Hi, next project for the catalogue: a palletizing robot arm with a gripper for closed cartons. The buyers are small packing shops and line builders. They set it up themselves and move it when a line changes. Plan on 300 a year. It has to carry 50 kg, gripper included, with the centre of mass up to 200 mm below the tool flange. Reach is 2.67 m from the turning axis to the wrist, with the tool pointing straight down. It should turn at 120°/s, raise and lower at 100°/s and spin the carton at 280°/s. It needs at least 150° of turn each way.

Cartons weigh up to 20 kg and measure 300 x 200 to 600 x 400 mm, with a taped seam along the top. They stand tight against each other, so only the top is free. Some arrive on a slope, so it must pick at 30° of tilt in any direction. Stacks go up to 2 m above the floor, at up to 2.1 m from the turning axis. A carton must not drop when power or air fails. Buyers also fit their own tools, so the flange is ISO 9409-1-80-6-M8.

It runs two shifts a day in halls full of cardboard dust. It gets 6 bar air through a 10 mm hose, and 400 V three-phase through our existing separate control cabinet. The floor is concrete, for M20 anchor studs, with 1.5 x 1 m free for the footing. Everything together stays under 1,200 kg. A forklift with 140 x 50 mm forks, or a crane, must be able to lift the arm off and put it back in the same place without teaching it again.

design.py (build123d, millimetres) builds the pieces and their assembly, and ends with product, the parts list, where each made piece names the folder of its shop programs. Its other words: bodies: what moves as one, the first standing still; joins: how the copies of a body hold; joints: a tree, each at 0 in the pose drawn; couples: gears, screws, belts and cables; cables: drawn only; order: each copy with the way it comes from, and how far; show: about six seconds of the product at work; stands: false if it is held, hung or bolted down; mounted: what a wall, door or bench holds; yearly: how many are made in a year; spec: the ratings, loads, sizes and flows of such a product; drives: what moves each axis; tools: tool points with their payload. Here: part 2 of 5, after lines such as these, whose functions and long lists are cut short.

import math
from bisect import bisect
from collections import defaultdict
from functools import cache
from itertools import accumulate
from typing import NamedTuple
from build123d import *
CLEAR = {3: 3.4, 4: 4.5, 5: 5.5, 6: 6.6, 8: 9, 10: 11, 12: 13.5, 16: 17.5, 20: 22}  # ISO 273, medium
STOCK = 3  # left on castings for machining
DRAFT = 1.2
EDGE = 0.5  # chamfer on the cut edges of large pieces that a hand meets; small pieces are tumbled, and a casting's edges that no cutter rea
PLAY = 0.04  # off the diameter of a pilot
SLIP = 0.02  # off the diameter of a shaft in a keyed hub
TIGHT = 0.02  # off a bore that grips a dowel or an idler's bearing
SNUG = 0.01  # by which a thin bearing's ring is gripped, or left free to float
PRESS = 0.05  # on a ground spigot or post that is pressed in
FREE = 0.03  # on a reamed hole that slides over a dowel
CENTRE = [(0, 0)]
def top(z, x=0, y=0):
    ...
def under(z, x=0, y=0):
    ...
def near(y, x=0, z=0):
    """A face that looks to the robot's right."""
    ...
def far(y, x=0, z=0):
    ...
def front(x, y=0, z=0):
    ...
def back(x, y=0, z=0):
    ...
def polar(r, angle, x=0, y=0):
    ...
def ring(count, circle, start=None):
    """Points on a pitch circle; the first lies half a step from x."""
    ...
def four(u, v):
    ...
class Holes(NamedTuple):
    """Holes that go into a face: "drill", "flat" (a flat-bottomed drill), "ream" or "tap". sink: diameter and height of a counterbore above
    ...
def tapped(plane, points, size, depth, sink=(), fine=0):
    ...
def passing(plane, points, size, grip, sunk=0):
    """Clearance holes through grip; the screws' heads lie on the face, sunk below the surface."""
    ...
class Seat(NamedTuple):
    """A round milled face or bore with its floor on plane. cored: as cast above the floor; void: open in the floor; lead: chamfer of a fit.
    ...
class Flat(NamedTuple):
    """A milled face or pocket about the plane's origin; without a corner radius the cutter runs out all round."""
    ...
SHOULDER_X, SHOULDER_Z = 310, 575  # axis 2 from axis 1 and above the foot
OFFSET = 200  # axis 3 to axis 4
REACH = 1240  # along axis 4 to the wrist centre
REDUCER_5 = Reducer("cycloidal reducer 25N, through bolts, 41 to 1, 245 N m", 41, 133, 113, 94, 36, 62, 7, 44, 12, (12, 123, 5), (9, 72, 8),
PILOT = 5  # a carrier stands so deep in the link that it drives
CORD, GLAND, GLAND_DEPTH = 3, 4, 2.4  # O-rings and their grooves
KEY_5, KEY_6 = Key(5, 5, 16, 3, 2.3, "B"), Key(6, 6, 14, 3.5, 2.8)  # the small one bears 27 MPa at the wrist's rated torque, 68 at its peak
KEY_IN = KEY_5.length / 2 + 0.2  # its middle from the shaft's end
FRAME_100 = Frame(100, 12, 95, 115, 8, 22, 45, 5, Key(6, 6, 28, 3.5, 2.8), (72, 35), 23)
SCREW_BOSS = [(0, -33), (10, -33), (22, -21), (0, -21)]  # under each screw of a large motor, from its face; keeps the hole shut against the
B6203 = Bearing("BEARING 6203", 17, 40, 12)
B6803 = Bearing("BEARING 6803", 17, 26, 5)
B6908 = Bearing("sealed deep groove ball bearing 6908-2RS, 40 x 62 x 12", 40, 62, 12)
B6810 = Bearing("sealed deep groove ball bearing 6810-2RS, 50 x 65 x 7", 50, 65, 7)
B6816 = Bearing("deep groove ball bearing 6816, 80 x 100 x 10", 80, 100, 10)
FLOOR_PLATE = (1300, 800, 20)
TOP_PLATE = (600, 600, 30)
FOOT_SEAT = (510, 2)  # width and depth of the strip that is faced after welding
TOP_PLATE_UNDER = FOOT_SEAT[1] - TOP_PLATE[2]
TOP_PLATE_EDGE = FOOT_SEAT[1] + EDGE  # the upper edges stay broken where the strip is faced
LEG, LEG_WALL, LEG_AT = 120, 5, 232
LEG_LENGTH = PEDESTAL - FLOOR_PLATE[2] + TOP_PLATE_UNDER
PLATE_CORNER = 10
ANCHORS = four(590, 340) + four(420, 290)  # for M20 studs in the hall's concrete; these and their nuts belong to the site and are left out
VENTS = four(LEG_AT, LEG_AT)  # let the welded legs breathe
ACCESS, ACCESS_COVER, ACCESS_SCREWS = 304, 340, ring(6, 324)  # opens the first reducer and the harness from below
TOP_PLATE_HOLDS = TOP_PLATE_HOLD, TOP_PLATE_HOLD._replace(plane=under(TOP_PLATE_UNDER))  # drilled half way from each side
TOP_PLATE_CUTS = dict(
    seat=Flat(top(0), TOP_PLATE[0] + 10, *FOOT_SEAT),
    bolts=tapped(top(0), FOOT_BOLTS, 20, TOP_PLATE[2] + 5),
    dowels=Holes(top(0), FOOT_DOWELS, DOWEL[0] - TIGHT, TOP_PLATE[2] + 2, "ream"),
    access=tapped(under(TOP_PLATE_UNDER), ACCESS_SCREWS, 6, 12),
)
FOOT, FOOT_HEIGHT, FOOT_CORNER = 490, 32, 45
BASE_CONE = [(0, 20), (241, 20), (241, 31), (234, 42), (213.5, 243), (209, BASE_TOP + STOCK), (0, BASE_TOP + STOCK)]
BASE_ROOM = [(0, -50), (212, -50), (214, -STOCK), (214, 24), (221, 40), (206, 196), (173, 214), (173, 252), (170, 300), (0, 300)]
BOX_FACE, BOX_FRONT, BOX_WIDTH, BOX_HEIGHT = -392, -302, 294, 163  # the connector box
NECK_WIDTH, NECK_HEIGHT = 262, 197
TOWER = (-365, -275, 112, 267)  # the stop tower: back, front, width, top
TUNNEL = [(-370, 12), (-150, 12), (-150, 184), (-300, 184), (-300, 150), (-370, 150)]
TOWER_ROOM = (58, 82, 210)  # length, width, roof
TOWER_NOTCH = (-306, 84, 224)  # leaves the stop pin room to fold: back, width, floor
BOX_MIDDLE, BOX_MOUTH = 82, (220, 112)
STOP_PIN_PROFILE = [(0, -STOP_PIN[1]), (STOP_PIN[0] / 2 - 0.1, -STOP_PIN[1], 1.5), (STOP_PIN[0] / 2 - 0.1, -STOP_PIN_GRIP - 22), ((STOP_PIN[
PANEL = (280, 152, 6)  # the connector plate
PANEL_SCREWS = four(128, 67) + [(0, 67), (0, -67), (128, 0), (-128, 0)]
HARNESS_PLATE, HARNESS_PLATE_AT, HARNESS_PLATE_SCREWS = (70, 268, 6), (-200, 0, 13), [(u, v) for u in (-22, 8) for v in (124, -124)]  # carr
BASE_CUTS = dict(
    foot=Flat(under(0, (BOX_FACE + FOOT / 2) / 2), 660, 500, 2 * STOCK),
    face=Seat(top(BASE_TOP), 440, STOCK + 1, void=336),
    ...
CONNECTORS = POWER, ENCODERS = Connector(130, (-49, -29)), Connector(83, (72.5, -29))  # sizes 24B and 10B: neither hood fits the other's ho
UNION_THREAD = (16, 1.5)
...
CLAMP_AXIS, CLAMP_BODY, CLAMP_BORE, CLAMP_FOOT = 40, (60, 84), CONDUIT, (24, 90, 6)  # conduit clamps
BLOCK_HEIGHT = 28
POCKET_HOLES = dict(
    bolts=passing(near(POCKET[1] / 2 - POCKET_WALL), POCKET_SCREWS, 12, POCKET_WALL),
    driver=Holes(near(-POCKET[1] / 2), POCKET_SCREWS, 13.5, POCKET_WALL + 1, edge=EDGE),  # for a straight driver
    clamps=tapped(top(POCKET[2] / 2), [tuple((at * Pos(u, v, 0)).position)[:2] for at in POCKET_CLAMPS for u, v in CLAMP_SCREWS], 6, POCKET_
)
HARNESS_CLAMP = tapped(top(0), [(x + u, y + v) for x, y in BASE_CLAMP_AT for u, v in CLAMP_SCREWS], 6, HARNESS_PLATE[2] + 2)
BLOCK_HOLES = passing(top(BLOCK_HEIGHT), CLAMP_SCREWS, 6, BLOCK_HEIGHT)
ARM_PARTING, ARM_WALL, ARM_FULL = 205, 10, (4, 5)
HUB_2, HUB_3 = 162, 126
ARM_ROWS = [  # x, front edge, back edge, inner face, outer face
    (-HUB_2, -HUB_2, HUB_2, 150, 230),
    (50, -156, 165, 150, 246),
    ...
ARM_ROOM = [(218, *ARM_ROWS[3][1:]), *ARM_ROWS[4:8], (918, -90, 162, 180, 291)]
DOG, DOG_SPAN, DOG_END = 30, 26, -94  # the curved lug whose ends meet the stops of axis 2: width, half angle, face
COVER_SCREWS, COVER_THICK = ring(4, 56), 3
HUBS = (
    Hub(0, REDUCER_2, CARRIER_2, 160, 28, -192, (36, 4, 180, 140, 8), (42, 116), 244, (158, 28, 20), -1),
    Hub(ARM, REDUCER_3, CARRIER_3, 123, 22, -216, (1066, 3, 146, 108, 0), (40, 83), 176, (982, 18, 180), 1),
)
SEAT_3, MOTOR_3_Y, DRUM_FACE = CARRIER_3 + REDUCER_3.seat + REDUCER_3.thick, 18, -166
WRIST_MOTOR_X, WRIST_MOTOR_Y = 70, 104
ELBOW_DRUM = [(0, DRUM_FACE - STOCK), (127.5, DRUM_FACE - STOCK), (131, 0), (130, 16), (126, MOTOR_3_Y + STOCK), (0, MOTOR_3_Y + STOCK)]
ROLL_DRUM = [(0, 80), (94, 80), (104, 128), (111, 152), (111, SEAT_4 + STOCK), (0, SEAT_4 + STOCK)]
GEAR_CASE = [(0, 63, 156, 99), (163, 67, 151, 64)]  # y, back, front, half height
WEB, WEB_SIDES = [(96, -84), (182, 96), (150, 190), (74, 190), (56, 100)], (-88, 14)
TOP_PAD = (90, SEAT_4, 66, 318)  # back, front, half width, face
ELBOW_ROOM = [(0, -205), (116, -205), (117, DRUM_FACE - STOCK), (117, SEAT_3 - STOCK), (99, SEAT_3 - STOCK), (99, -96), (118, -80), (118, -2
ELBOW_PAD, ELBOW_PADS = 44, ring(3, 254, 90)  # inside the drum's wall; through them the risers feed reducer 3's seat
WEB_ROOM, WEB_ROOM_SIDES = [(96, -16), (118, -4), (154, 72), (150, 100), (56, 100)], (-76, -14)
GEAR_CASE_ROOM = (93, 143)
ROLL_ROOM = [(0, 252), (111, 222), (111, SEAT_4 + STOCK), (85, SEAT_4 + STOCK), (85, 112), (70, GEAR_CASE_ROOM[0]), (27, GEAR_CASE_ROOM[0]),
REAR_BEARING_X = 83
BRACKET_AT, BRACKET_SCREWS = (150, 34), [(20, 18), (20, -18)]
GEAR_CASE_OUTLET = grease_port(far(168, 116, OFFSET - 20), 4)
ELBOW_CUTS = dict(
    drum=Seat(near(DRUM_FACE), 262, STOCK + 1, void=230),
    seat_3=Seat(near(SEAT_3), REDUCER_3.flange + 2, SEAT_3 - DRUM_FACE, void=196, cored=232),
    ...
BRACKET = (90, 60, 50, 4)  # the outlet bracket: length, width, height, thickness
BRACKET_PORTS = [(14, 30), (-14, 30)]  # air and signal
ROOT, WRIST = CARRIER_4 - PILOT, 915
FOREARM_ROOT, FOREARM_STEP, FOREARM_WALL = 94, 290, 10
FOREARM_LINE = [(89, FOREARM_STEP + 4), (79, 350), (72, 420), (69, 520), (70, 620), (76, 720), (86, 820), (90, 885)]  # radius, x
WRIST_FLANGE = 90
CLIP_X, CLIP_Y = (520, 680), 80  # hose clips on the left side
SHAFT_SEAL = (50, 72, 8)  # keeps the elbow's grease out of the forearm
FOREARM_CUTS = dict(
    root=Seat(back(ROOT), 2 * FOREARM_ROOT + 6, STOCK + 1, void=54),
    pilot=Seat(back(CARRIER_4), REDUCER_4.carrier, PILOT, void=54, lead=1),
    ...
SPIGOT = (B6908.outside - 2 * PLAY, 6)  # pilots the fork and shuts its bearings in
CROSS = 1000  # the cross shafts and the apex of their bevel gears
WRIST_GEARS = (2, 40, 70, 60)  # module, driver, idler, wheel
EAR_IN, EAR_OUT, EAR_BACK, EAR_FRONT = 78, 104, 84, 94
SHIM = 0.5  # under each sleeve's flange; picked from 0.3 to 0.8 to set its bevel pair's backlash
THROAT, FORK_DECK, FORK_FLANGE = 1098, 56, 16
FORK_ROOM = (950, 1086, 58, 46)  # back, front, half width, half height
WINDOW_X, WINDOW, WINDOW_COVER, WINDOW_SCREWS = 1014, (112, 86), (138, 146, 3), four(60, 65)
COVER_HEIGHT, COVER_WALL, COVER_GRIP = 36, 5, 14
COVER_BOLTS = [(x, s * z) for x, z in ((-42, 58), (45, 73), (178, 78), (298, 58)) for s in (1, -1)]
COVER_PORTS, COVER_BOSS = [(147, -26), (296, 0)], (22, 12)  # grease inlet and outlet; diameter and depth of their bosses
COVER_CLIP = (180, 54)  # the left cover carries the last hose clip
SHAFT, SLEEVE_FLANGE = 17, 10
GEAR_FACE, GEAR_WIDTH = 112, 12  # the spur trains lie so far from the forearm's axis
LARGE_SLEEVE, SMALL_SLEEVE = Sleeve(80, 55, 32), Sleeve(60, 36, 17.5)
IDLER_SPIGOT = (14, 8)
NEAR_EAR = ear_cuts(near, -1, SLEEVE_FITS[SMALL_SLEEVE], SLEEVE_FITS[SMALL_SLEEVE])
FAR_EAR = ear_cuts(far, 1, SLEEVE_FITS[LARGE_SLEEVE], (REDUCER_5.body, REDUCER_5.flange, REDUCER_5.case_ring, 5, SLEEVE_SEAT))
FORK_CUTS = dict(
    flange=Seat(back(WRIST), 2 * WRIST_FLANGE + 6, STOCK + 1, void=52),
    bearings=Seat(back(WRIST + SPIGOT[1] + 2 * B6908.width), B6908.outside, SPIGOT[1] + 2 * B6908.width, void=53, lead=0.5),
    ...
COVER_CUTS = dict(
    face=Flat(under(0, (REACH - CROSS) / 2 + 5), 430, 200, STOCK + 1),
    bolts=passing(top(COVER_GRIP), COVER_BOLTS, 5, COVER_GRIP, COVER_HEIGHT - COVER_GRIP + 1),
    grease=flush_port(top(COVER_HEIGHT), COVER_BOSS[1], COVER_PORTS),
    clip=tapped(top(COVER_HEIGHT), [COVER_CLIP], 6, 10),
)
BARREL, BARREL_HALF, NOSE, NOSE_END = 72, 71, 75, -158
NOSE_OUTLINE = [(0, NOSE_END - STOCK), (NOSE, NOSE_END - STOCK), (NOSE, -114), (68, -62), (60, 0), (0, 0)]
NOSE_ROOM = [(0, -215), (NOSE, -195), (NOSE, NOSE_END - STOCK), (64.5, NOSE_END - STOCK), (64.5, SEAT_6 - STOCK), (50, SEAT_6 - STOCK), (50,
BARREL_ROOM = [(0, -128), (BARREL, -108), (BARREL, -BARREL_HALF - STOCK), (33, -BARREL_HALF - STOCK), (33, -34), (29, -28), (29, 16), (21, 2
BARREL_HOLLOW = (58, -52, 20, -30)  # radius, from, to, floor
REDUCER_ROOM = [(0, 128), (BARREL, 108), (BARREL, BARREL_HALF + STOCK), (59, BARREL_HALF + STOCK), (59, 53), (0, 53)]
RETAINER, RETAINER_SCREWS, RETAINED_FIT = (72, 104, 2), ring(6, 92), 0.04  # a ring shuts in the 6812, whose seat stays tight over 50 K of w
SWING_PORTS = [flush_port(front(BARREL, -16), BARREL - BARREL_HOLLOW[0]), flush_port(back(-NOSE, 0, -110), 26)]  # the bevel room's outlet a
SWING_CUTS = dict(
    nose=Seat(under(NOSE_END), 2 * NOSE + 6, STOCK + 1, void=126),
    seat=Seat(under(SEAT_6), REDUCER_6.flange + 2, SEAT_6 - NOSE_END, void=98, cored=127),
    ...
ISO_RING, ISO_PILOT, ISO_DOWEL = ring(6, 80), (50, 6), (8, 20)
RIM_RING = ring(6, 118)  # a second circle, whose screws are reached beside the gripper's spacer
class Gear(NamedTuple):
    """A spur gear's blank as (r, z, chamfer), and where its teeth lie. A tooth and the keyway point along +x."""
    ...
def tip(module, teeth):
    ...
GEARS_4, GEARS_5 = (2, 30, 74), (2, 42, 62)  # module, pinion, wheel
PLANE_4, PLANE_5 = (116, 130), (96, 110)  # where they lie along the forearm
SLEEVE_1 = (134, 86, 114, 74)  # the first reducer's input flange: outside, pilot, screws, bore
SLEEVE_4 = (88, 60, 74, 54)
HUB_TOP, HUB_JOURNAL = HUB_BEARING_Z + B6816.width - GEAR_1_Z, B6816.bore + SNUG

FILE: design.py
CENTRE_GEAR = Gear(
    GEARS_1[0],
    GEARS_1[2],
    (0, GEAR_1_WIDTH),
    [(SLEEVE_1[1] / 2, 0, 0.5), (tip(GEARS_1[0], GEARS_1[2]), 0, 0.5), (tip(GEARS_1[0], GEARS_1[2]), GEAR_1_WIDTH, 0.5), (HUB_JOURNAL / 2 + 2.5, GEAR_1_WIDTH), (HUB_JOURNAL / 2 + 2.5, HUB_TOP - B6816.width), (HUB_JOURNAL / 2, HUB_TOP - B6816.width), (HUB_JOURNAL / 2, HUB_TOP, 0.5), (SLEEVE_1[3] / 2, HUB_TOP), (SLEEVE_1[3] / 2, 5), (SLEEVE_1[1] / 2, 5)],
    SLEEVE_1[1],
    holes=(passing(top(16), ring(6, SLEEVE_1[2]), 8, 16, 9), Holes(top(GEAR_1_WIDTH), ring(12, 176), 25, GEAR_1_WIDTH + 1)),
)
WHEEL_4 = Gear(
    GEARS_4[0],
    GEARS_4[2],
    PLANE_4,
    [(27.5, PLANE_4[0], 0.5), (tip(GEARS_4[0], GEARS_4[2]), PLANE_4[0], 0.5), (tip(GEARS_4[0], GEARS_4[2]), PLANE_4[1], 0.5), (SLEEVE_4[1] / 2, PLANE_4[1], 0.5), (SLEEVE_4[1] / 2, PLANE_4[1] - 4), (27.5, PLANE_4[1] - 4)],
    SLEEVE_4[1],
    holes=(passing(under(PLANE_4[0] + 6), ring(6, SLEEVE_4[2]), 5, 8, 6),),
)
IDLER_HUB, IDLER_HUB_END = 56, 18
IDLER_GROOVE = (GEAR_WIDTH, 1.85, 42.5)  # DIN 472, 40 x 1.75: shuts the idler's bearing in
BORE_CLIP = (1.75, 3.9, 5.8, 7, 2.5)  # thickness, width, lug, gap, plier holes
IDLER_GEAR = Gear(
    WRIST_GEARS[0],
    WRIST_GEARS[2],
    (0, GEAR_WIDTH),
    [(17.5, -3), (IDLER_HUB / 2, -3, 0.5), (IDLER_HUB / 2, 0), (tip(WRIST_GEARS[0], WRIST_GEARS[2]), 0, 0.5), (tip(WRIST_GEARS[0], WRIST_GEARS[2]), GEAR_WIDTH, 0.5), (IDLER_HUB / 2, GEAR_WIDTH), (IDLER_HUB / 2, IDLER_HUB_END, 0.5), ((B6203.outside - TIGHT) / 2, IDLER_HUB_END, 0.5), ((B6203.outside - TIGHT) / 2, 0), (17.5, 0)],
    B6203.outside - TIGHT,
    holes=(Holes(top(GEAR_WIDTH), ring(6, 92), 25, GEAR_WIDTH + 1),),
    grooves=(IDLER_GROOVE,),
)
IDLER_FOOT = EAR_OUT - GEAR_FACE
IDLER_PIN = [(3.3, IDLER_FOOT - IDLER_SPIGOT[1]), ((IDLER_SPIGOT[0] - SLIP) / 2, IDLER_FOOT - IDLER_SPIGOT[1], 0.5), ((IDLER_SPIGOT[0] - SLIP) / 2, IDLER_FOOT), (11, IDLER_FOOT, 0.3), (11, 0, 0.3), (SHAFT / 2, 0), (SHAFT / 2, GEAR_WIDTH - 0.3, 0.5), (3.3, GEAR_WIDTH - 0.3)]
WASHERS = {6: (21, 3), 8: (30, 4), 12: (46, 5)}  # end washers, by screw

# The tube shaft of axis 5: two precision tubes are pressed and pinned on spigots that are ground in one holding with the journals. Nothing is welded, and it comes apart at its middle bearing
SHAFT_TUBE, SHAFT_TUBE_WALL, SHAFT_TUBE_LENGTH, SHAFT_TUBE_ENDS = 40, 3, 300, (248, 870)
SOCKET, SHAFT_SPIGOT, CROSS_PIN = 34.2, 35, (4, 8)
SPIGOT_R = (SOCKET + PRESS) / 2
COLLAR = (SHAFT_TUBE_ENDS[0] + SHAFT_TUBE_LENGTH, SHAFT_TUBE_ENDS[1] - SHAFT_TUBE_LENGTH)  # of the steady ring, between the tubes
PIN_IN = 15  # a cross pin from its tube's end
CROSS_PINS = (SHAFT_TUBE_ENDS[0] + PIN_IN, COLLAR[0] - PIN_IN, COLLAR[1] + PIN_IN, SHAFT_TUBE_ENDS[1] - PIN_IN)
TUBE_END = [(SHAFT_TUBE / 2 - SHAFT_TUBE_WALL, SHAFT_SPIGOT + 2), (SOCKET / 2, SHAFT_SPIGOT + 2), (SOCKET / 2, 0), (SHAFT_TUBE / 2, 0)]
SHAFT_TUBE_PROFILE = TUBE_END + [(r, SHAFT_TUBE_LENGTH - z) for r, z in TUBE_END[::-1]]
INNER_SEAT, FLOATING_SEAT = (B6803.outside - SNUG) / 2, (B6803.outside + SNUG) / 2
INNER_BEARINGS = (146, COLLAR[0] - SHAFT_SPIGOT - 10, CROSS - SMALL_SLEEVE.mount - B6803.width)  # the middle one keeps the inner shaft from whirling
WAVE_WASHER = (21.4, 25.6, 0.3, 1.4)  # bore, outside, sheet, working height; it preloads the inner shaft's bearings
HUB_END, HUB_SHOULDER = 78, INNER_BEARINGS[0] + B6803.width + WAVE_WASHER[3]
SNAP_RING, SNAP_GROOVE = (2.3, 1.5), (REAR_BEARING_X - 1.6, 1.6, 48.8)  # SW 50: width, thickness
REAR_HUB = [(19, HUB_END, 0.5), (B6810.bore / 2, HUB_END, 0.5), (B6810.bore / 2, PLANE_5[1]), (28, PLANE_5[1], 0.3), (28, PLANE_5[1] + 4, 0.5), (SHAFT_SEAL[0] / 2, PLANE_5[1] + 4), (SHAFT_SEAL[0] / 2, 232), (SHAFT_TUBE / 2, 244), (SHAFT_TUBE / 2, SHAFT_TUBE_ENDS[0]), (SPIGOT_R, SHAFT_TUBE_ENDS[0]), (SPIGOT_R, SHAFT_TUBE_ENDS[0] + SHAFT_SPIGOT, 1), (11, SHAFT_TUBE_ENDS[0] + SHAFT_SPIGOT), (11, HUB_SHOULDER), (FLOATING_SEAT, HUB_SHOULDER), (FLOATING_SEAT, INNER_BEARINGS[0], 0.5), (19, INNER_BEARINGS[0])]
BORE_RING, STEADY_GROOVE = (1.75, 1.2), (INNER_BEARINGS[1] - 1.3, 1.3, 26.8)  # SB 26: width, thickness. It shuts the middle bearing in, and has no lugs to rub its inner ring
STEADY_NOSE = INNER_BEARINGS[1] - 3
STEADY_RING = [(INNER_SEAT, STEADY_NOSE, 0.5), (16.5, STEADY_NOSE, 0.5), (16.5, COLLAR[0] - SHAFT_SPIGOT - 2), (SPIGOT_R, COLLAR[0] - SHAFT_SPIGOT), (SPIGOT_R, COLLAR[0]), (SHAFT_TUBE / 2, COLLAR[0]), (SHAFT_TUBE / 2, COLLAR[1]), (SPIGOT_R, COLLAR[1]), (SPIGOT_R, COLLAR[1] + SHAFT_SPIGOT, 1), (11, COLLAR[1] + SHAFT_SPIGOT), (11, INNER_BEARINGS[1] + B6803.width), (INNER_SEAT, INNER_BEARINGS[1] + B6803.width)]
STUB_END, STUB_SHOULDER = CROSS - 27, WRIST + SPIGOT[1]
FRONT_STUB = [(11, SHAFT_TUBE_ENDS[1] - SHAFT_SPIGOT), (SPIGOT_R, SHAFT_TUBE_ENDS[1] - SHAFT_SPIGOT, 1), (SPIGOT_R, SHAFT_TUBE_ENDS[1]), (SHAFT_TUBE / 2, SHAFT_TUBE_ENDS[1]), (SHAFT_TUBE / 2, 890), (23, 896), (23, STUB_SHOULDER, 0.3), (B6908.bore / 2, STUB_SHOULDER), (B6908.bore / 2, STUB_END, 0.5), (16, STUB_END), (16, INNER_BEARINGS[2] + B6803.width), (INNER_SEAT, INNER_BEARINGS[2] + B6803.width, 0.3), (INNER_SEAT, INNER_BEARINGS[2]), (11, INNER_BEARINGS[2])]
CLIP_GROOVE = (CROSS - LARGE_SLEEVE.web, 1.85, 37.5)  # DIN 471, 40 x 1.75
TUBE_KEYS = (101, CROSS - LARGE_SLEEVE.mount + 9)
# The inner shaft of axis 6 and the keyed coupling in which its motor's shaft slides
COUPLING_STEP = 125
COUPLING = [(FRAME_100.shaft / 2, 77, 0.5), (17, 77, 1), (17, INNER_BEARINGS[0] - 1, 0.5), (10, INNER_BEARINGS[0] - 1), (10, INNER_BEARINGS[0]), (SHAFT / 2, INNER_BEARINGS[0]), (SHAFT / 2, COUPLING_STEP), (FRAME_100.shaft / 2, COUPLING_STEP)]
INNER_ENDS = (COUPLING_STEP, CROSS - SMALL_SLEEVE.web)
INNER_KEYS = (INNER_ENDS[0] + KEY_IN, INNER_ENDS[1] - KEY_IN)
END_THREAD = 15

# ---------------------------------------------------------------- gripper, z = 0 on the tool flange

SPACER, SPACER_D, SPACER_RIM, SPACER_GRIP, SPACER_BORE = 160, 100, (137, 16), 8, 40
SPACER_PILOT = (ISO_PILOT[0] - PLAY) / 2
SPACER_PROFILE = [(SPACER_BORE / 2, -SPACER - PILOT, 0.5), (SPACER_PILOT, -SPACER - PILOT, 0.5), (SPACER_PILOT, -SPACER), (SPACER_D / 2, -SPACER, 0.5), (SPACER_D / 2, -SPACER_RIM[1]), (SPACER_RIM[0] / 2, -SPACER_RIM[1], 0.5), (SPACER_RIM[0] / 2, 0, 1), (SPACER_PILOT, 0), (SPACER_PILOT, PILOT, 0.5), (SPACER_BORE / 2, PILOT, 0.5)]
SPACER_FOOT, SPACER_DOWEL = ring(6, 72, 0), (0, 36)
SPACER_HOLES = dict(
    flange=passing(under(-SPACER_GRIP), RIM_RING, 8, SPACER_GRIP, SPACER_RIM[1] - SPACER_GRIP),
    dowel=Holes(top(0), [(-40, 0)], ISO_DOWEL[0] - TIGHT, ISO_DOWEL[1] / 2, "ream"),
    foot=tapped(under(-SPACER), SPACER_FOOT, 8, 18),
    foot_dowel=Holes(under(-SPACER, *SPACER_DOWEL), CENTRE, ISO_DOWEL[0] + FREE, ISO_DOWEL[1] / 2 + 2, "ream"),
)
ADAPTER = (206, 130, 20)  # z = 0 on its top
ADAPTER_SCREWS = four(92, 56)
BODY_DOWEL, BODY_DOWELS = (6, 16), [(60, -56), (-60, 56)]
EJECTOR, EJECTOR_AT, EJECTOR_SCREWS = (60, 33, 52), (73, 44), [(24, -6), (-24, 6)]
VALVE, VALVE_AT, VALVE_SCREWS = (36, 30, 18), (-84, 8), [(11, 9), (-11, -9)]
VACUUM_WAY, VACUUM_SEAL = 10, 14
G18 = (9.73, 0.907)  # G1/8
ADAPTER_CUTS = dict(
    spacer=passing(under(9 - ADAPTER[2]), SPACER_FOOT, 8, ADAPTER[2] - 9, 9),
    body=passing(top(-7), ADAPTER_SCREWS, 6, ADAPTER[2] - 7, 7),
    vacuum=Holes(top(0), [EJECTOR_AT], VACUUM_WAY, ADAPTER[2] + 1),
    upper_seal=Seat(top(-GLAND_DEPTH, *EJECTOR_AT), VACUUM_SEAL + 2 * CORD, GLAND_DEPTH),
    pilot=Seat(top(-ISO_PILOT[1]), *ISO_PILOT, lead=0.5),
    spacer_dowel=Holes(top(0), [SPACER_DOWEL], ISO_DOWEL[0] - TIGHT, ISO_DOWEL[1] / 2, "ream"),
    body_dowels=Holes(under(-ADAPTER[2]), [(u, -v) for u, v in BODY_DOWELS], BODY_DOWEL[0] + FREE, BODY_DOWEL[1] / 2 + 2, "ream"),
    ejector=tapped(top(0, *EJECTOR_AT), EJECTOR_SCREWS, 4, 10),
    valve=tapped(top(0, *VALVE_AT), VALVE_SCREWS, 4, 10),
)
SUCTION, SUCTION_ROOM, SUCTION_SLOT = (265, 130, 60), (98, 40, 6), (5, 6)  # z = 0 in its middle
CUP_PITCH, CUP_ROWS = 52, 44
CUPS = [(CUP_PITCH * (i - (count - 1) / 2), CUP_ROWS * j) for j, count in ((-1, 5), (0, 4), (1, 5)) for i in range(count)]
CAP_THICK, CAP_SCREWS = 15, four(57, 22)
GASKET, GASKET_CORNER = (105, 51, 1), 9.5
SWITCH_AT = (120, 30)
SUCTION_CUTS = dict(
    cups=tapped(under(-SUCTION[2] / 2), CUPS, G18[0], 12, fine=G18[1]),
    spare=tapped(under(-SUCTION[2] / 2, 22, 57), CENTRE, 5, 10),  # for a carton sensor
    adapter=tapped(top(SUCTION[2] / 2), ADAPTER_SCREWS, 6, 14),
    vacuum=Holes(top(SUCTION[2] / 2), [EJECTOR_AT], VACUUM_WAY, 11),
    seal=Seat(top(SUCTION[2] / 2 - GLAND_DEPTH, *EJECTOR_AT), VACUUM_SEAL + 2 * CORD, GLAND_DEPTH),
    dowels=Holes(top(SUCTION[2] / 2), BODY_DOWELS, BODY_DOWEL[0] - TIGHT, BODY_DOWEL[1] / 2, "ream"),
    switch=tapped(top(SUCTION[2] / 2), [SWITCH_AT], G18[0], 12, fine=G18[1]),
    front_face=Flat(front(SUCTION[0] / 2), 140, 70, 1.5),
    front_cap=tapped(front(SUCTION[0] / 2), CAP_SCREWS, 5, 14),
    back_face=Flat(back(-SUCTION[0] / 2), 140, 70, 1.5),
    back_cap=tapped(back(-SUCTION[0] / 2), CAP_SCREWS, 5, 14),
)
CAP_CUTS = dict(
    screws=passing(top(CAP_THICK - 7), CAP_SCREWS, 5, CAP_THICK - 7, 7),
    recess=Flat(under(0.8 * GASKET[2]), GASKET[0] + 1, GASKET[1] + 1, 0.8 * GASKET[2], GASKET_CORNER + 0.5),  # squeezes the gasket by a fifth
)
CAP_CLIP, CLIP_SPACER = tapped(near(-SUCTION[2] / 2, -13, CAP_THICK / 2), CENTRE, 6, 12), (6.4, 12, 18)  # the rear cap's clip takes the hose's pull off the valve
CUP_D, CUP_FOLD, CUP_HEIGHT, CUP_NECK, CUP_WALL, CUP_POST, CUP_HEX, CUP_THREAD = 50, 48, 44, 7, 2.4, 12, (17, 5), 7.5
RESTRICTOR = (1, 2)  # bore and length, in each fitting: an open cup leaks 7.5 l/min


# ================================================================ modelling helpers


def broken(profile):
    """The outline with each corner that has a third number chamfered by it."""
    out = []
    for k, (r, z, *c) in enumerate(profile):
        if not c:
            out.append((r, z))
            continue
        for other in (profile[k - 1], profile[(k + 1) % len(profile)]):
            f = c[0] / math.hypot(other[0] - r, other[1] - z)
            out.append((r + f * (other[0] - r), z + f * (other[1] - z)))
    return out


def half_plane(plane):
    return Plane(plane.origin, plane.x_dir, -plane.y_dir)


def turned(profile, plane=Plane.XY, mode=Mode.ADD):
    """Revolves an outline of (radius, height) about the plane's normal."""
    with BuildSketch(half_plane(plane)) as half:
        Polygon(*broken(profile), align=None)
    revolve(half.sketch, Axis(plane.origin, plane.z_dir), mode=mode)


def rod(d, start, end, plane=Plane.XY, mode=Mode.ADD, bore=0):
    turned([(bore / 2, start), (d / 2, start), (d / 2, end), (bore / 2, end)], plane, mode)


def slab(plane, w, h, depth, corner=0, taper=0, mode=Mode.ADD):
    with BuildSketch(plane) as outline:
        RectangleRounded(w, h, corner) if corner else Rectangle(w, h)
    extrude(outline.sketch, depth, plane.z_dir, taper=taper, mode=mode)


def rib(points, sides, corner=8, taper=DRAFT):
    """An outline of (x, z) on the parting y = 0, drawn out with draft to each of sides."""
    for y in sides:
        with BuildSketch(near(0)) as outline:
            Polygon(*points, align=None)
            fillet(outline.vertices(), corner)
        face = outline.sketch.face()
        extrude(face if face.normal_at().Y * y > 0 else -face, abs(y), taper=taper)


def oblong(x0, x1, z0, z1):
    return [(x0, z0), (x1, z0), (x1, z1), (x0, z1)]


def cutter(cut):
    with BuildPart() as tool:
        if isinstance(cut, Flat):
            slab(Plane.XY, cut.w, cut.h, cut.rise, cut.corner)
        else:
            turned(cut.profile)
    return [at * tool.part.solid() for at in (cut.places() if isinstance(cut, Holes) else [cut.plane.location])]


def machine(*cuts):
    """Takes milled faces and seats off the piece in hand, then its holes."""
    for cut in sorted(cuts, key=lambda c: isinstance(c, Holes)):
        add(cutter(cut), mode=Mode.SUBTRACT)


def keyway(key, shaft, z):
    """A keyway on the +x side of a shaft along z: closed for a round-ended key, and running out of the shaft's end for a square-ended one."""
    return Flat(Plane((shaft / 2 - key.shaft, 0, z), (0, 0, 1), (1, 0, 0)), key.length + (key.w + 1 if key.form == "B" else 0.2), key.w, key.shaft + 1, key.w / 2 - 0.01)


def pin_holes(*along, less=0):
    """For the tube shaft's cross pins, through one wall."""
    return Holes(front(SHAFT_TUBE / 2), [(0, z) for z in along], CROSS_PIN[0] - less, CROSS_PIN[1] + 2, "ream")


def broach(key, bore, start, end, side=1):
    slab(top(start, side * (bore / 2 + key.hub) / 2), bore / 2 + key.hub, key.w, end - start, mode=Mode.SUBTRACT)


def port_boss(port):
    turned([(0, -10), (19, -10), (17, 2), (0, 2)], port.plane)


def screw_bosses(holes):
    """Leaves a boss under each of these holes, out of the core in hand."""
    for at in holes.places():
        turned(SCREW_BOSS, Plane(at), Mode.SUBTRACT)


def gland(bore, plane):
    """The groove of an O-ring in a face."""
    rod(bore + CORD + GLAND, -GLAND_DEPTH, 0, plane, Mode.SUBTRACT, bore + CORD - GLAND)


def groove_bore(*grooves):
    """The grooves of retaining rings in a bore on z."""
    for start, width, floor in grooves:
        rod(floor, start, start + width, mode=Mode.SUBTRACT)


def section(x, y0, y1, z0, z1, n, mid, slope):
    """The outline across X at x: y0 to y1 wide at height mid, z0 to z1 high. n: how full it is above and below. Both halves lean in from mid by slope, the draft."""
    y, half, edges = (y0 + y1) / 2, (y1 - y0) / 2, []
    for high, power in zip((z1 - mid, z0 - mid), n):
        lean = min(slope * abs(high), 0.6 * half)
        turns = [k * math.pi / 400 for k in range(401)]
        rise = [abs(math.sin(t)) ** (2 / power) if 0 < k < 400 else 0 for k, t in enumerate(turns)]
        fine = [Vector(x, y + (half - lean * r) * math.copysign(abs(math.cos(t)) ** (2 / power), math.cos(t)), mid + high * r) for t, r in zip(turns, rise)]
        run = [0, *accumulate((b - a).length for a, b in zip(fine, fine[1:]))]
        spots = [(bisect(run, s := run[-1] * k / 12) - 1, s) for k in range(1, 12)]
        points = [fine[0], *(fine[i] + (fine[i + 1] - fine[i]) * ((s - run[i]) / (run[i + 1] - run[i])) for i, s in spots), fine[-1]]
        ways = [Vector(0, -lean, way * high).normalized() * (run[-1] / 12) for way in (1, -1)]
        edges.append(Edge.make_spline(points, ways, parameters=list(range(13)), scale=False))
    return Wire(edges)


def rounded(row, depth, how):
    """Rows that close an end over depth: a "barrel" about Z, or "flat" with an edge of that radius."""
    x, y0, y1, z0, z1, mid = row
    y, out = (y0 + y1) / 2, []
    for f in (0.12, 0.2, 0.3, 0.4, 0.5, 0.6, 0.7, 0.8, 0.87, 0.93, 0.97, 0.99, 1):
        fy, fz, edge = (f, 1 - (1 - f) ** 4 * 1.3, 0) if how == "barrel" else (1, 1, abs(depth) * (1 - f))
        out.append((x + depth * (1 - math.sqrt(1 - f * f)), y + (y0 - y) * fy + edge, y + (y1 - y) * fy - edge, mid + (z0 - mid) * fz + edge, mid + (z1 - mid) * fz - edge, mid))
    return out


def even(rows):
    """Rows at even steps, on curves that pass through the given ones and never overshoot them."""
    steps = [math.hypot(b[0] - a[0], max(abs(v - u) for u, v in zip(a[1:5], b[1:5]))) for a, b in zip(rows, rows[1:])]
    rates = [[(v - u) / h for u, v in zip(a, b)] for a, b, h in zip(rows, rows[1:], steps)]
    slopes = [rates[0], *([2 * p * q / (p + q) if p * q > 0 else 0 for p, q in zip(a, b)] for a, b in zip(rates, rates[1:])), rates[-1]]
    out, count = [], min(max(round(sum(steps) / 15), 20), 56)
    for i in range(count):
        s, k = i * sum(steps) / (count - 1), 0
        while k < len(steps) - 1 and s > steps[k]:
            s, k = s - steps[k], k + 1
        t, h = s / steps[k], steps[k]
        out.append([(1 + 2 * t) * (1 - t) ** 2 * a + t * (1 - t) ** 2 * h * p + t * t * (3 - 2 * t) * b + t * t * (t - 1) * h * q for a, b, p, q in zip(rows[k], rows[k + 1], slopes[k], slopes[k + 1])])
    return out


def body(rows, full, mid, at, wall=0, start=None, end=None):
    """A smooth solid along X through rows (x, y0, y1, z0, z1), parted at z = mid. With wall: the room inside it. start and end: (depth, kind) closes that end."""
    rows = [(*r, mid) for r in rows]
    if wall:
        slope = lambda k, i: (rows[min(k + 1, len(rows) - 1)][i] - rows[max(k - 1, 0)][i]) / (rows[min(k + 1, len(rows) - 1)][0] - rows[max(k - 1, 0)][0])
        rows = [(r[0], *(r[i] + wall * math.hypot(1, slope(k, i)) * (1 if i % 2 else -1) for i in range(1, 5)), mid) for k, r in enumerate(rows)]
    for way, how in ((1, start), (-1, end)):
        first, *rest = rows[::way]
        if how:
            rows = (rounded((first[0] + way * wall, *first[1:]), way * (how[0] - wall), how[1]) + rest)[::way]
    rows = even(rows)
    pairs = [(rows[max(k - 1, 0)], rows[min(k + 1, len(rows) - 1)]) for k in range(len(rows))]
    steep = [min(math.hypot(1, max(abs(b[1] - a[1]), abs(b[2] - a[2])) / (b[0] - a[0])), 4) for a, b in pairs]
    return Solid.make_loft([at * section(*r[:5], full, mid, math.tan(math.radians(1.5)) * s) for r, s in zip(rows, steep)])


def flank(module, teeth, backlash):
    """Radius and half a tooth's angle, from root to tip of a 20 degree involute."""
    pitch = module * teeth / 2
    base, root = pitch * math.cos(math.radians(20)), pitch - 1.25 * module
    involute = lambda r: math.tan(a := math.acos(min(1, base / r))) - a
    low = max(base, root)
    radii = [root] * (root < base) + [low + (pitch + module - low) * k / 4 for k in range(5)]
    return [(r, math.degrees((math.pi * module / 2 - backlash) / 2 / pitch + involute(pitch) - involute(r))) for r in radii]


def ear_outline(plane, inset=0):
    """The outline of an ear and its cover, from the cross shaft to the wrist centre."""
    span, a, b = REACH - CROSS, EAR_BACK - inset, EAR_FRONT - inset
    turn = 90 + math.degrees(math.asin((b - a) / span))
    with BuildSketch(plane) as outline:
        with BuildLine():
            ThreePointArc(polar(a, turn), (-a, 0), polar(a, -turn))
            Line(polar(a, -turn), polar(b, -turn, span))
            ThreePointArc(polar(b, -turn, span), (span + b, 0), polar(b, turn, span))
            Line(polar(b, turn, span), polar(a, turn))
        make_face()
    return outline.sketch


# ================================================================ castings: the outside as cast, the rooms that cores leave, the piece as machined


@cache
def base_skin():
    with BuildPart() as base:
        back_face = BOX_FACE - 5.5
        for x0, x1, width, floor, roof, corner, edge in (
            (-FOOT / 2, FOOT / 2, FOOT, -STOCK, FOOT_HEIGHT, FOOT_CORNER, 4),
            (back_face, BOX_FRONT, BOX_WIDTH, -STOCK, BOX_HEIGHT, 9, 4),
            (BOX_FRONT - 12, -150, NECK_WIDTH, -STOCK, NECK_HEIGHT, 20, 12),
            (TOWER[0], TOWER[1], TOWER[2], 140, TOWER[3], 16, 8),
        ):
            with BuildPart() as block:
                slab(top(floor, (x0 + x1) / 2), x1 - x0, width, roof - floor, corner, DRAFT)
                fillet(block.faces().sort_by(Axis.Z)[-1].edges(), edge)
        x, width, floor = TOWER_NOTCH
        slab(top(floor, x + 30), 60, width, TOWER[3] - floor + 1, 8, -DRAFT, Mode.SUBTRACT)
        turned(BASE_CONE)
    return base.part


@cache
def base_room():
    with BuildPart() as room:
        with BuildSketch(near(0)) as tunnel:
            Polygon(*TUNNEL, align=None)
            fillet(tunnel.vertices(), 10)
        extrude(amount=BOX_MOUTH[0] / 2 + 3, both=True)
        slab(back(TUNNEL[0][0] + 10, 0, BOX_MIDDLE), *BOX_MOUTH, 50, 14)
        for z, w, h in ((-STOCK, 60, 250), (150, 56, 242)):  # the core's print behind the box
            with BuildSketch(top(z, BOX_FACE - 2 - w / 2)):
                Rectangle(w, h)
        loft()
        slab(top(140, (TOWER[0] + TOWER[1]) / 2), *TOWER_ROOM[:2], TOWER_ROOM[2] - 140, 12)
        turned(BASE_ROOM)
    return room.part


def make_base():
    with BuildPart() as base:
        add(base_skin())
        add(base_room(), mode=Mode.SUBTRACT)
        machine(*BASE_CUTS.values())
    return base.part


UPRIGHT = Plane((0, 0, 0), (0, 0, 1), (0, 1, 0))
SHOULDER = far(0, SHOULDER_X, SHOULDER_Z)


@cache
def turret_skin():
    edge = TURRET_FACE - STOCK / 2
    low = edge - (WING + STOCK) * math.tan(math.radians(1))
    with BuildPart() as turret:
        turned(TURRET_DISC)
        rib(oblong(-WING_HALF, WING_HALF, 262, WING_TOP), [-WING - STOCK], 10)
        rib(oblong(-WING_HALF, WING_HALF, 262, MOTOR_1_Z + 7.5), [WING + STOCK], 10)  # the left wing is also motor 1's plinth
        with BuildSketch(front(0)):  # draft on the underside
            Polygon((0, low), (WING + STOCK, edge), (WING + 9, TURRET_FACE), (WING + 9, 250), (-WING - 9, 250), (-WING - 9, TURRET_FACE), (-WING - STOCK, edge), align=None)
        extrude(amount=WING, both=True, mode=Mode.SUBTRACT)
        slab(far(-WING - STOCK - 1, 0, WING_ROOM_Z), *WING_ROOM, 12, 2, Mode.SUBTRACT)
        rib(GUSSET, GUSSET_SIDES, 4, 2)
        rib(CHIN, (-32, 32), 5, 2)
        with BuildPart():
            add(body(COLUMN, COLUMN_FULL, 0, UPRIGHT, end=(COLUMN_ROUND, "barrel")))
            turned(SCOOP, SHOULDER, Mode.SUBTRACT)  # the cradle of motor 2
        turned([(0, BAND_FACE - STOCK), (170, BAND_FACE - STOCK), (173, -4), (0, -4)], SHOULDER)
        turned([(0, 50), (121, 50), (120, MOTOR_2_Y + STOCK), (0, MOTOR_2_Y + STOCK)], SHOULDER)
        for x, z in STOPS_2:
            turned([(0, STOP_FACE - STOCK), (POST_BOSS / 2 - 1.5, STOP_FACE - STOCK), (POST_BOSS / 2, 0), (POST_BOSS / 2 - 3, 10), (0, 12)], far(0, SHOULDER_X + x, SHOULDER_Z + z))
    return turret.part


@cache
def turret_rooms():
    with BuildPart() as gears:
        turned(GEAR_ROOM)
        slab(top(PINION_ROOM[2], 0, MOTOR_1_Y + 4), *PINION_ROOM[:2], PINION_ROOM[3] - PINION_ROOM[2], 30)
        screw_bosses(TURRET_CUTS["motor_1"])
    with BuildPart() as shoulder:
        turned(SHOULDER_ROOM, SHOULDER)
        for x, z in SHOULDER_PADS:
            rod(SHOULDER_PAD, SEAT_2, MOTOR_2_Y, far(0, x, z), Mode.SUBTRACT)
        screw_bosses(TURRET_CUTS["motor_2"])
    with BuildPart() as column:
        add(body(COLUMN_ROOM, COLUMN_FULL, 0, UPRIGHT))
        with BuildSketch(near(GUSSET_SIDES[1] - GUSSET_WALL)) as gusset:
            Polygon(*GUSSET_ROOM, align=None)
            fillet(gusset.vertices(), 8)
        extrude(amount=GUSSET_SIDES[1] - GUSSET_SIDES[0] - 2 * GUSSET_WALL, dir=(0, -1, 0))
        turned(SHOULDER_WALL, SHOULDER, Mode.SUBTRACT)
        turned(GEAR_WALL, mode=Mode.SUBTRACT)
        for plane in STOP_PLANES:
            rod(POST_BOSS - 4, -POST_SEAT - 12, 30, plane, Mode.SUBTRACT)
        r = CORE_HOLE[2]
        turned([(0, -135), (r - 3, -135), (r, 0), (r - 5, 245), (0, 245)], far(0, *CORE_HOLE[:2]))
    return gears.part, shoulder.part, column.part


def make_turret():
    with BuildPart() as turret:
        add(turret_skin())
        add(turret_rooms(), mode=Mode.SUBTRACT)
        machine(*TURRET_CUTS.values(), TURRET_DRAINS, COLUMN_DRAIN)
    return turret.part


@cache
def upper_arm_skin():
    with BuildPart() as arm:
        add(body(ARM_ROWS, ARM_FULL, ARM_PARTING, near(0), start=(HUB_2, "barrel"), end=(HUB_3, "barrel")))
        for hub in HUBS:
            face = hub.carrier + PILOT + STOCK
            turned([(0, 4 - ARM_PARTING), (hub.pad - 1, 4 - ARM_PARTING), (hub.pad - 3, face), (0, face)], far(0, hub.x))
        with BuildSketch(near(DOG_END)) as dog:
            Circle(STOP_CIRCLE + DOG / 2)
            Circle(STOP_CIRCLE - DOG / 2, mode=Mode.SUBTRACT)
            Polygon((0, 0), polar(2 * STOP_CIRCLE, -DOG_SPAN), polar(2 * STOP_CIRCLE, DOG_SPAN), align=None, mode=Mode.INTERSECT)
            fillet(dog.vertices(), 8)
        extrude(amount=ARM_PARTING + DOG_END - 20, taper=-DRAFT)
    return arm.part

@cache
def upper_arm_room():
    with BuildPart() as room:
        add(body(ARM_ROOM, ARM_FULL, ARM_PARTING, near(0), ARM_WALL, (22, "flat"), (22, "flat")))
        for hub in HUBS:
            x, z, a, b, turn = hub.oval
            floor = hub.floor - STOCK
            for y, inset in ((floor, 4), (floor - 6, 0), (-325, 3)):  # the dished recess
                with BuildSketch(near(y, x, z)):
                    Ellipse(a - inset, b - inset, rotation=turn)
            loft(ruled=True)
            seat = hub.carrier - hub.grip - STOCK
            turned([(hub.well[0], floor - 1), (hub.well[1], floor - 1), (hub.well[1] - 1, seat), (hub.well[0] + 2, seat)], far(0, hub.x))
            rod(54, 20, 115, Plane(hub.clamp_at * Pos(0, 0, CLAMP_AXIS) * Rot(0, 90, 0)))  # the harness's way into the hollow
    return room.part


def make_upper_arm():
    with BuildPart() as arm:
        add(upper_arm_skin())
        add(upper_arm_room(), mode=Mode.SUBTRACT)
        machine(*(cut for hub in HUBS for cut in (*hub.cuts.values(), *hub.hold_down)))
    return arm.part


@cache
def elbow_skin():
    with BuildPart() as elbow:
        for side in (1, -1):
            for y, x0, x1, half in GEAR_CASE:
                with BuildSketch(near(side * y, (x0 + x1) / 2, OFFSET)):
                    RectangleRounded(x1 - x0, 2 * half, 12)
            loft(ruled=True)
        turned(ELBOW_DRUM, far(0))
        turned(ROLL_DRUM, front(0, 0, OFFSET))
        rib(WEB, WEB_SIDES, 8, 2)
        rib(oblong(TOP_PAD[0] - 2, TOP_PAD[1] + 1, OFFSET + 30, TOP_PAD[3] + 4.5), (TOP_PAD[2], -TOP_PAD[2]), 4)
        port_boss(GEAR_CASE_OUTLET)
    return elbow.part


@cache
def elbow_rooms():
    with BuildPart() as drum:
        turned(ELBOW_ROOM, far(0))
        for x, z in ELBOW_PADS:
            rod(ELBOW_PAD, SEAT_3, MOTOR_3_Y, far(0, x, z), Mode.SUBTRACT)
        with BuildSketch(near(WEB_ROOM_SIDES[1])) as web:
            Polygon(*WEB_ROOM, align=None)
            fillet(web.vertices(), 8)
        extrude(amount=WEB_ROOM_SIDES[1] - WEB_ROOM_SIDES[0], dir=(0, -1, 0))
        screw_bosses(ELBOW_CUTS["motor_3"])
    with BuildPart() as gears:
        turned(ROLL_ROOM, front(0, 0, OFFSET))
        with BuildSketch(front(GEAR_CASE_ROOM[0], 0, OFFSET)):
            SlotCenterToCenter(2 * WRIST_MOTOR_Y, 98)
        extrude(amount=GEAR_CASE_ROOM[1] - GEAR_CASE_ROOM[0])
    return drum.part, gears.part


def make_elbow_housing():
    with BuildPart() as elbow:
        add(elbow_skin())
        add(elbow_rooms(), mode=Mode.SUBTRACT)
        machine(*ELBOW_CUTS.values())
    return elbow.part


def waisted(line, corners):
    """Revolves the forearm's waisted line, closed by straight corners, about x."""
    with BuildSketch(half_plane(front(0))) as half:
        with BuildLine():
            Spline(*line)
            Polyline(line[-1], *corners, line[0])
        make_face()
    revolve(half.sketch, Axis.X)


@cache
def forearm_skin():
    end = WRIST + SPIGOT[1] + STOCK
    with BuildPart() as forearm:
        waisted(FOREARM_LINE, [(WRIST_FLANGE, WRIST + STOCK), (35, WRIST + STOCK), (34, end), (0, end), (0, ROOT - STOCK), (FOREARM_ROOT, ROOT - STOCK), (FOREARM_ROOT, FOREARM_STEP)])
        for x in CLIP_X:
            turned([(0, 62), (14, 62), (11.5, CLIP_Y + 1), (0, CLIP_Y + STOCK)], far(0, x))
    return forearm.part


@cache
def forearm_room():
    end = WRIST + SPIGOT[1] + STOCK
    line = [(r - FOREARM_WALL, x) for r, x in FOREARM_LINE[:-1]] + [(WRIST_FLANGE - FOREARM_WALL - 1, 868)]
    prints = [(26, end), (34, end), (35, WRIST + STOCK), (WRIST_FLANGE, WRIST + STOCK), (WRIST_FLANGE, end + 40), (0, end + 64), (0, ROOT - 70), (FOREARM_ROOT, ROOT - 45), (FOREARM_ROOT, ROOT - STOCK), (29, ROOT - STOCK)]
    with BuildPart() as room:
        waisted(line, [(66, 884), (40, 898), (26, 900), *prints, (29, 244), (42, 252), (72, 252), (82, 264)])
    return room.part


def make_forearm():
    with BuildPart() as forearm:
        add(forearm_skin())
        add(forearm_room(), mode=Mode.SUBTRACT)
        rod(2 * WRIST_FLANGE + 6, WRIST, WRIST + 10, front(0), Mode.SUBTRACT, SPIGOT[0])  # the joint face round the spigot
        machine(*FOREARM_CUTS.values())
    return forearm.part


@cache
def fork_skin():
    lean = 100 * math.tan(math.radians(DRAFT))
    with BuildPart() as fork:
        with BuildPart() as ears:
            extrude(ear_outline(near(0, CROSS)), EAR_OUT + 10, both=True)
            with BuildSketch(front(WRIST - 10)):
                Polygon((EAR_IN, 0), (EAR_IN + lean, -100), (EAR_OUT + STOCK, -100), (EAR_OUT + STOCK + lean, 0), (EAR_OUT + STOCK, 100), (EAR_IN + lean, 100), align=None)
                mirror(about=Plane.YZ)
            extrude(amount=500, mode=Mode.INTERSECT)
        for face, height in ((top, FORK_DECK + STOCK), (under, FORK_DECK - 1)):
            slab(face(0, (WRIST + 10 + THROAT) / 2), THROAT - WRIST - 10, 2 * EAR_IN + 16, height, 4, 1.5)
        turned([(0, WRIST - STOCK), (WRIST_FLANGE, WRIST - STOCK), (WRIST_FLANGE, WRIST + FORK_FLANGE - 1), (WRIST_FLANGE - 3, WRIST + FORK_FLANGE + 2), (50, WRIST + FORK_FLANGE + 9), (0, WRIST + FORK_FLANGE + 9)], front(0))
        port_boss(FORK_CUTS["outlet"])
    return fork.part


@cache
def fork_rooms():
    x0, x1, y, z = FORK_ROOM
    with BuildPart() as bevels:
        slab(top(-z, (x0 + x1) / 2), x1 - x0, 2 * y, 2 * z, 10)
        fillet(bevels.faces().sort_by(Axis.Z)[0].edges(), 6)
        slab(top(z - 6, WINDOW_X), *WINDOW, 60, 12, DRAFT)
        turned([(0, WRIST - 65), (WRIST_FLANGE, WRIST - 40), (WRIST_FLANGE, WRIST - STOCK), (27, WRIST - STOCK), (27, x0 + 5), (0, x0 + 5)], front(0))
        for face, sleeve in ((near, SMALL_SLEEVE), (far, LARGE_SLEEVE)):
            turned([(0, 20), (sleeve.d / 2 - STOCK, 20), (sleeve.d / 2 - STOCK, 140), (0, 150)], face(0, CROSS))
    with BuildPart() as centre:
        a, b = SMALL_SLEEVE.d / 2 - STOCK, REDUCER_5.body / 2 - STOCK
        turned([(0, -150), (a, -140), (a, 10), (b, 50), (b, 140), (0, 155)], far(0, REACH))
    return bevels.part, centre.part


def make_wrist_fork():
    with BuildPart() as fork:
        add(fork_skin())
        add(fork_rooms(), mode=Mode.SUBTRACT)
        machine(*FORK_CUTS.values(), *NEAR_EAR.values(), *FAR_EAR.values())
    return fork.part


@cache
def cover_skin():
    with BuildPart() as cover:
        extrude(ear_outline(top(-STOCK)), COVER_HEIGHT + STOCK, (0, 0, 1), taper=2)
        fillet(cover.faces().sort_by(Axis.Z)[-1].edges(), 18)
    return cover.part


@cache
def cover_room():
    with BuildPart() as room:
        extrude(ear_outline(top(-STOCK), COVER_WALL + 1), COVER_HEIGHT + STOCK - COVER_WALL, (0, 0, 1), taper=2)
        fillet(room.faces().sort_by(Axis.Z)[-1].edges(), 12)
        for x, y in COVER_BOLTS:  # bosses that run out into the wall
            out = Vector(x - min(max(x, 0), REACH - CROSS), y).normalized()
            with BuildSketch(top(-STOCK - 1)):
                SlotCenterPoint(Vector(x, y) + out * 10, (x, y), 15)
            extrude(amount=COVER_HEIGHT + STOCK, taper=-1.5, mode=Mode.SUBTRACT)
        for at, d, depth in [*((port, *COVER_BOSS) for port in COVER_PORTS), (COVER_CLIP, 16, 19)]:
            turned([(0, -depth), (d / 2, -depth), (d / 2 + 1, 0), (0, 0)], top(COVER_HEIGHT, *at), Mode.SUBTRACT)
        extrude(ear_outline(under(-STOCK), COVER_WALL), 22, (0, 0, -1), taper=3)  # the core's print
    return room.part


@cache
def make_wrist_cover():
    with BuildPart() as cover:
        add(cover_skin())
        add(cover_room(), mode=Mode.SUBTRACT)
        machine(*COVER_CUTS.values())
    return cover.part


@cache
def swing_skin():
    with BuildPart() as swing:
        rod(2 * BARREL, -BARREL_HALF - STOCK, BARREL_HALF + STOCK, far(0))
        turned(NOSE_OUTLINE)
    return swing.part


@cache
def swing_rooms():
    r, start, end, floor = BARREL_HOLLOW
    with BuildPart() as bevels:
        turned([(0, start), (r, start, 8), (r, end, 8), (0, end)], far(0))
        split(bisect_by=top(floor))
        turned(NOSE_ROOM)
        turned(BARREL_ROOM, far(0))
    with BuildPart() as reducer:
        turned(REDUCER_ROOM, far(0))
    return bevels.part, reducer.part


def make_swinging_body():
    with BuildPart() as swing:
        add(swing_skin())
        add(swing_rooms(), mode=Mode.SUBTRACT)
        machine(*SWING_CUTS.values(), *SWING_PORTS)
    return swing.part


# ================================================================ plates and sections


def plate(size, corner, holes=(), floor=0):
    """A plate with round corners and cut holes, given as (diameter, points)."""
    with BuildSketch(top(floor)) as outline:
        RectangleRounded(*size[:2], corner)
        for d, points in holes:
            with Locations(*points):
                Circle(d / 2, mode=Mode.SUBTRACT)
    extrude(outline.sketch, size[2], (0, 0, 1))


def box_tube(plane, w, h, wall, corner, length):
    slab(plane, w, h, length, corner)
    slab(plane, w - 2 * wall, h - 2 * wall, length, corner - wall, mode=Mode.SUBTRACT)


def make_floor_plate():
    with BuildPart() as floor:
        plate(FLOOR_PLATE, PLATE_CORNER, [(CLEAR[20], ANCHORS)])
        chamfer(floor.faces().sort_by(Axis.Z)[-1].edges(), EDGE)
        machine(passing(top(FLOOR_PLATE[2]), VENTS, 20, FLOOR_PLATE[2]))
    return floor.part


@cache
def make_pedestal_leg():
    with BuildPart() as leg:
        box_tube(Plane.XY, LEG, LEG, LEG_WALL, 2 * LEG_WALL, LEG_LENGTH)
    return leg.part


def make_top_plate():
    with BuildPart() as table:
        plate(TOP_PLATE, PLATE_CORNER, [(ACCESS, CENTRE)], TOP_PLATE_UNDER)
        chamfer(table.faces().sort_by(Axis.Z)[0].edges(), EDGE)
        chamfer(table.faces().sort_by(Axis.Z)[-1].edges(), TOP_PLATE_EDGE)
        machine(*TOP_PLATE_CUTS.values(), *TOP_PLATE_HOLDS)
        slab(top(FOOT_SEAT[1] - EDGE), TOP_PLATE[0], FOOT_SEAT[0], EDGE, taper=-45, mode=Mode.SUBTRACT)  # the edges of the faced strip
    return table.part


def make_connector_plate():
    with BuildPart() as panel:
        plate(PANEL, 6, [(CLEAR[6], PANEL_SCREWS)])
        for at, opening in [*((c.at, c.cutout) for c in CONNECTORS), (HATCH_AT, HATCH_OPENING)]:
            slab(top(0, *at), *opening, PANEL[2], 3, mode=Mode.SUBTRACT)
        machine(*PANEL_HOLES.values())
    return panel.part


def make_battery_hatch():
    with BuildPart() as hatch:
        plate(HATCH, 5, [(CLEAR[4], HATCH_SCREWS)])
        machine(HATCH_HOLES)
    return hatch.part


def make_harness_plate():
    with BuildPart() as strip:
        plate(HARNESS_PLATE, 10, [(CLEAR[6], HARNESS_PLATE_SCREWS)], -HARNESS_PLATE[2])
        machine(HARNESS_CLAMP)
    return strip.part


def make_battery_board():
    with BuildPart() as board:
        plate(BOARD, BOARD_CORNER, [(BOARD_HOLE, BOARD_SCREWS), (HOLDER_PEG, HOLDER_PEGS)])
    return board.part


@cache
def make_fork_pocket():
    with BuildPart() as pocket:
        box_tube(front(-POCKET[0] / 2), *POCKET[1:], POCKET_WALL, POCKET_CORNER, POCKET[0])
        chamfer(pocket.faces().filter_by(Axis.X).edges(), EDGE)
        machine(*POCKET_HOLES.values())
    return pocket.part


@cache
def make_lifting_eye():
    with BuildPart() as eye:
        with BuildSketch():
            with BuildLine():
                Polyline((EYE[0] / 2, 0), (EYE[0] / 2, EYE[0] / 2 - EYE[1]), (-EYE[0] / 2, EYE[0] / 2 - EYE[1]), (-EYE[0] / 2, 0))
                ThreePointArc((-EYE[0] / 2, 0), (0, EYE[0] / 2), (EYE[0] / 2, 0))
            make_face()
            Circle(EYE_HOLE / 2, mode=Mode.SUBTRACT)
        extrude(amount=EYE_THICK, dir=(0, 0, 1))
    return eye.part


@cache
def make_eye_strap():
    with BuildPart() as strap:
        plate(EYE_STRAP, 3)
    return strap.part


@cache
def make_backing_bar():
    with BuildPart() as bar:
        plate(BACKING_BAR, 8, [(CLEAR[12], POCKET_SCREWS)])
    return bar.part


@cache
def make_clamp_block():
    with BuildPart() as block:
        slab(Plane.XY, BLOCK_HEIGHT, CLAMP_FOOT[1], BLOCK_HEIGHT)
        machine(BLOCK_HOLES)
    return block.part


def round_cover(d, holes, screw, thick=COVER_THICK, bore=0):
    with BuildPart() as cover:
        with BuildSketch():
            Circle(d / 2)
            if bore:
                Circle(bore / 2, mode=Mode.SUBTRACT)
            with Locations(*holes):
                Circle(CLEAR[screw] / 2, mode=Mode.SUBTRACT)
        extrude(amount=thick)
    return cover.part


def make_access_cover():
    return round_cover(ACCESS_COVER, ACCESS_SCREWS, 6)


def make_shoulder_cover():
    return round_cover(HUBS[0].cover, COVER_SCREWS, 5)


def make_elbow_cover():
    return round_cover(HUBS[1].cover, COVER_SCREWS, 5)


def make_bearing_retainer():
    return round_cover(RETAINER[1], RETAINER_SCREWS, 4, RETAINER[2], RETAINER[0])


@cache
def make_shim(sleeve):
    return round_cover(sleeve.d + 30, sleeve.screws, 6, SHIM, sleeve.d + 1)


def make_window_cover():
    with BuildPart() as cover:
        plate(WINDOW_COVER, 8, [(CLEAR[5], WINDOW_SCREWS)])
    return cover.part


def bracket_ports():
    return tapped(front(BRACKET[0]), BRACKET_PORTS, UNION_THREAD[0], BRACKET[3] + 3, fine=UNION_THREAD[1])


def make_outlet_bracket():
    length, width, height, t = BRACKET
    with BuildPart() as bracket:
        with BuildSketch(near(0)) as angle:
            Polygon((0, 0), (length, 0), (length, height), (length - t, height), (length - t, t), (0, t), align=None)
            for x, z, r in ((length, 0, 2 * t), (length - t, t, t)):
                fillet(angle.vertices().sort_by_distance((x, z, 0))[0], r)
        extrude(amount=width / 2, both=True)
        machine(passing(top(t), BRACKET_SCREWS, 6, t), bracket_ports())
    return bracket.part


@cache
def make_end_washer(screw):
    with BuildPart() as washer:
        rod(WASHERS[screw][0], 0, WASHERS[screw][1], bore=CLEAR[screw])
    return washer.part


def make_adapter_plate():
    with BuildPart() as adapter:
        plate(ADAPTER, 3, floor=-ADAPTER[2])
        machine(*ADAPTER_CUTS.values())
    return adapter.part


def suction_outline():
    """The extrusion's outside, with a slot along each side."""
    y, z, (wide, deep) = SUCTION[1] / 2, SUCTION[2] / 2, SUCTION_SLOT
    side = [(y, -z, 2), (y, -wide / 2, 0.5), (y - deep, -wide / 2, 0.5), (y - deep, wide / 2, 0.5), (y, wide / 2, 0.5), (y, z, 2)]
    return broken(side + [(-u, -v, c) for u, v, c in side])


def make_suction_body():
    with BuildPart() as suction:
        with BuildSketch(front(0)):
            Polygon(*suction_outline(), align=None)
            RectangleRounded(*SUCTION_ROOM, mode=Mode.SUBTRACT)
        extrude(amount=SUCTION[0] / 2 + 1, both=True)
        machine(*SUCTION_CUTS.values())
    return suction.part


@cache
def make_end_cap():
    with BuildPart() as cap:
        plate((*SUCTION[1:], CAP_THICK), 3)
        machine(*CAP_CUTS.values(), CAP_CLIP)
    return cap.part


@cache
def make_cap_gasket():
    with BuildPart() as gasket:
        plate(GASKET, GASKET_CORNER)
        slab(Plane.XY, *SUCTION_ROOM[:2], GASKET[2], SUCTION_ROOM[2], mode=Mode.SUBTRACT)
    return gasket.part


# ================================================================ turned pieces and gears


def lathe_piece(profile, *cuts, grooves=(), bore_grooves=()):
    with BuildPart() as piece:
        turned(profile)
        for start, width, floor in grooves:
            rod(floor + 20, start, start + width, mode=Mode.SUBTRACT, bore=floor)
        groove_bore(*bore_grooves)
        machine(*cuts)
    return piece.part


def end_threads(start, end):
    return tapped(under(start), CENTRE, 6, END_THREAD), tapped(top(end), CENTRE, 6, END_THREAD)


@cache
def make_stop():
    return lathe_piece(STOP_PROFILE, STOP_THREAD)


@cache
def make_stop_buffer():
    """Its bore narrows with the draft, and so grips the post."""
    r, bore, lean = STOP[0] / 2, POST / 2, math.tan(math.radians(0.6))
    return lathe_piece([(bore, 0, 0.5), (r, 0), (r - lean * STOP[1], STOP[1], 3), (BUFFER_EYE / 2, STOP[1]), (BUFFER_EYE / 2 + 0.2, POST_TOP), (bore - lean * POST_TOP, POST_TOP)])


def make_stop_pin():
    return lathe_piece(STOP_PIN_PROFILE)


def make_cable_tube():
    return lathe_piece(TUBE_PROFILE, TUBE_SCREWS, grooves=TUBE_GROOVES)


def sleeve_holes(sleeve):
    return passing(top(SLEEVE_FLANGE), sleeve.screws, 6, SLEEVE_FLANGE)


def make_large_sleeve():
    return lathe_piece(LARGE_SLEEVE.profile, sleeve_holes(LARGE_SLEEVE))


@cache
def make_small_sleeve():
    return lathe_piece(SMALL_SLEEVE.profile, sleeve_holes(SMALL_SLEEVE))


def bevel_shaft(sleeve):
    return lathe_piece(sleeve.shaft_profile, *end_threads(*sleeve.ends), *(keyway(KEY_5, SHAFT, z) for z in sleeve.keys))


def make_large_bevel_shaft():
    return bevel_shaft(LARGE_SLEEVE)


@cache
def make_small_bevel_shaft():
    return bevel_shaft(SMALL_SLEEVE)


@cache
def make_idler_pin():
    return lathe_piece(IDLER_PIN)


def make_rear_hub():
    return lathe_piece(REAR_HUB, keyway(KEY_6, B6810.bore, TUBE_KEYS[0]), pin_holes(CROSS_PINS[0], less=TIGHT), grooves=[SNAP_GROOVE])


def make_steady_ring():
    return lathe_piece(STEADY_RING, pin_holes(*CROSS_PINS[1:3], less=TIGHT), bore_grooves=[STEADY_GROOVE])
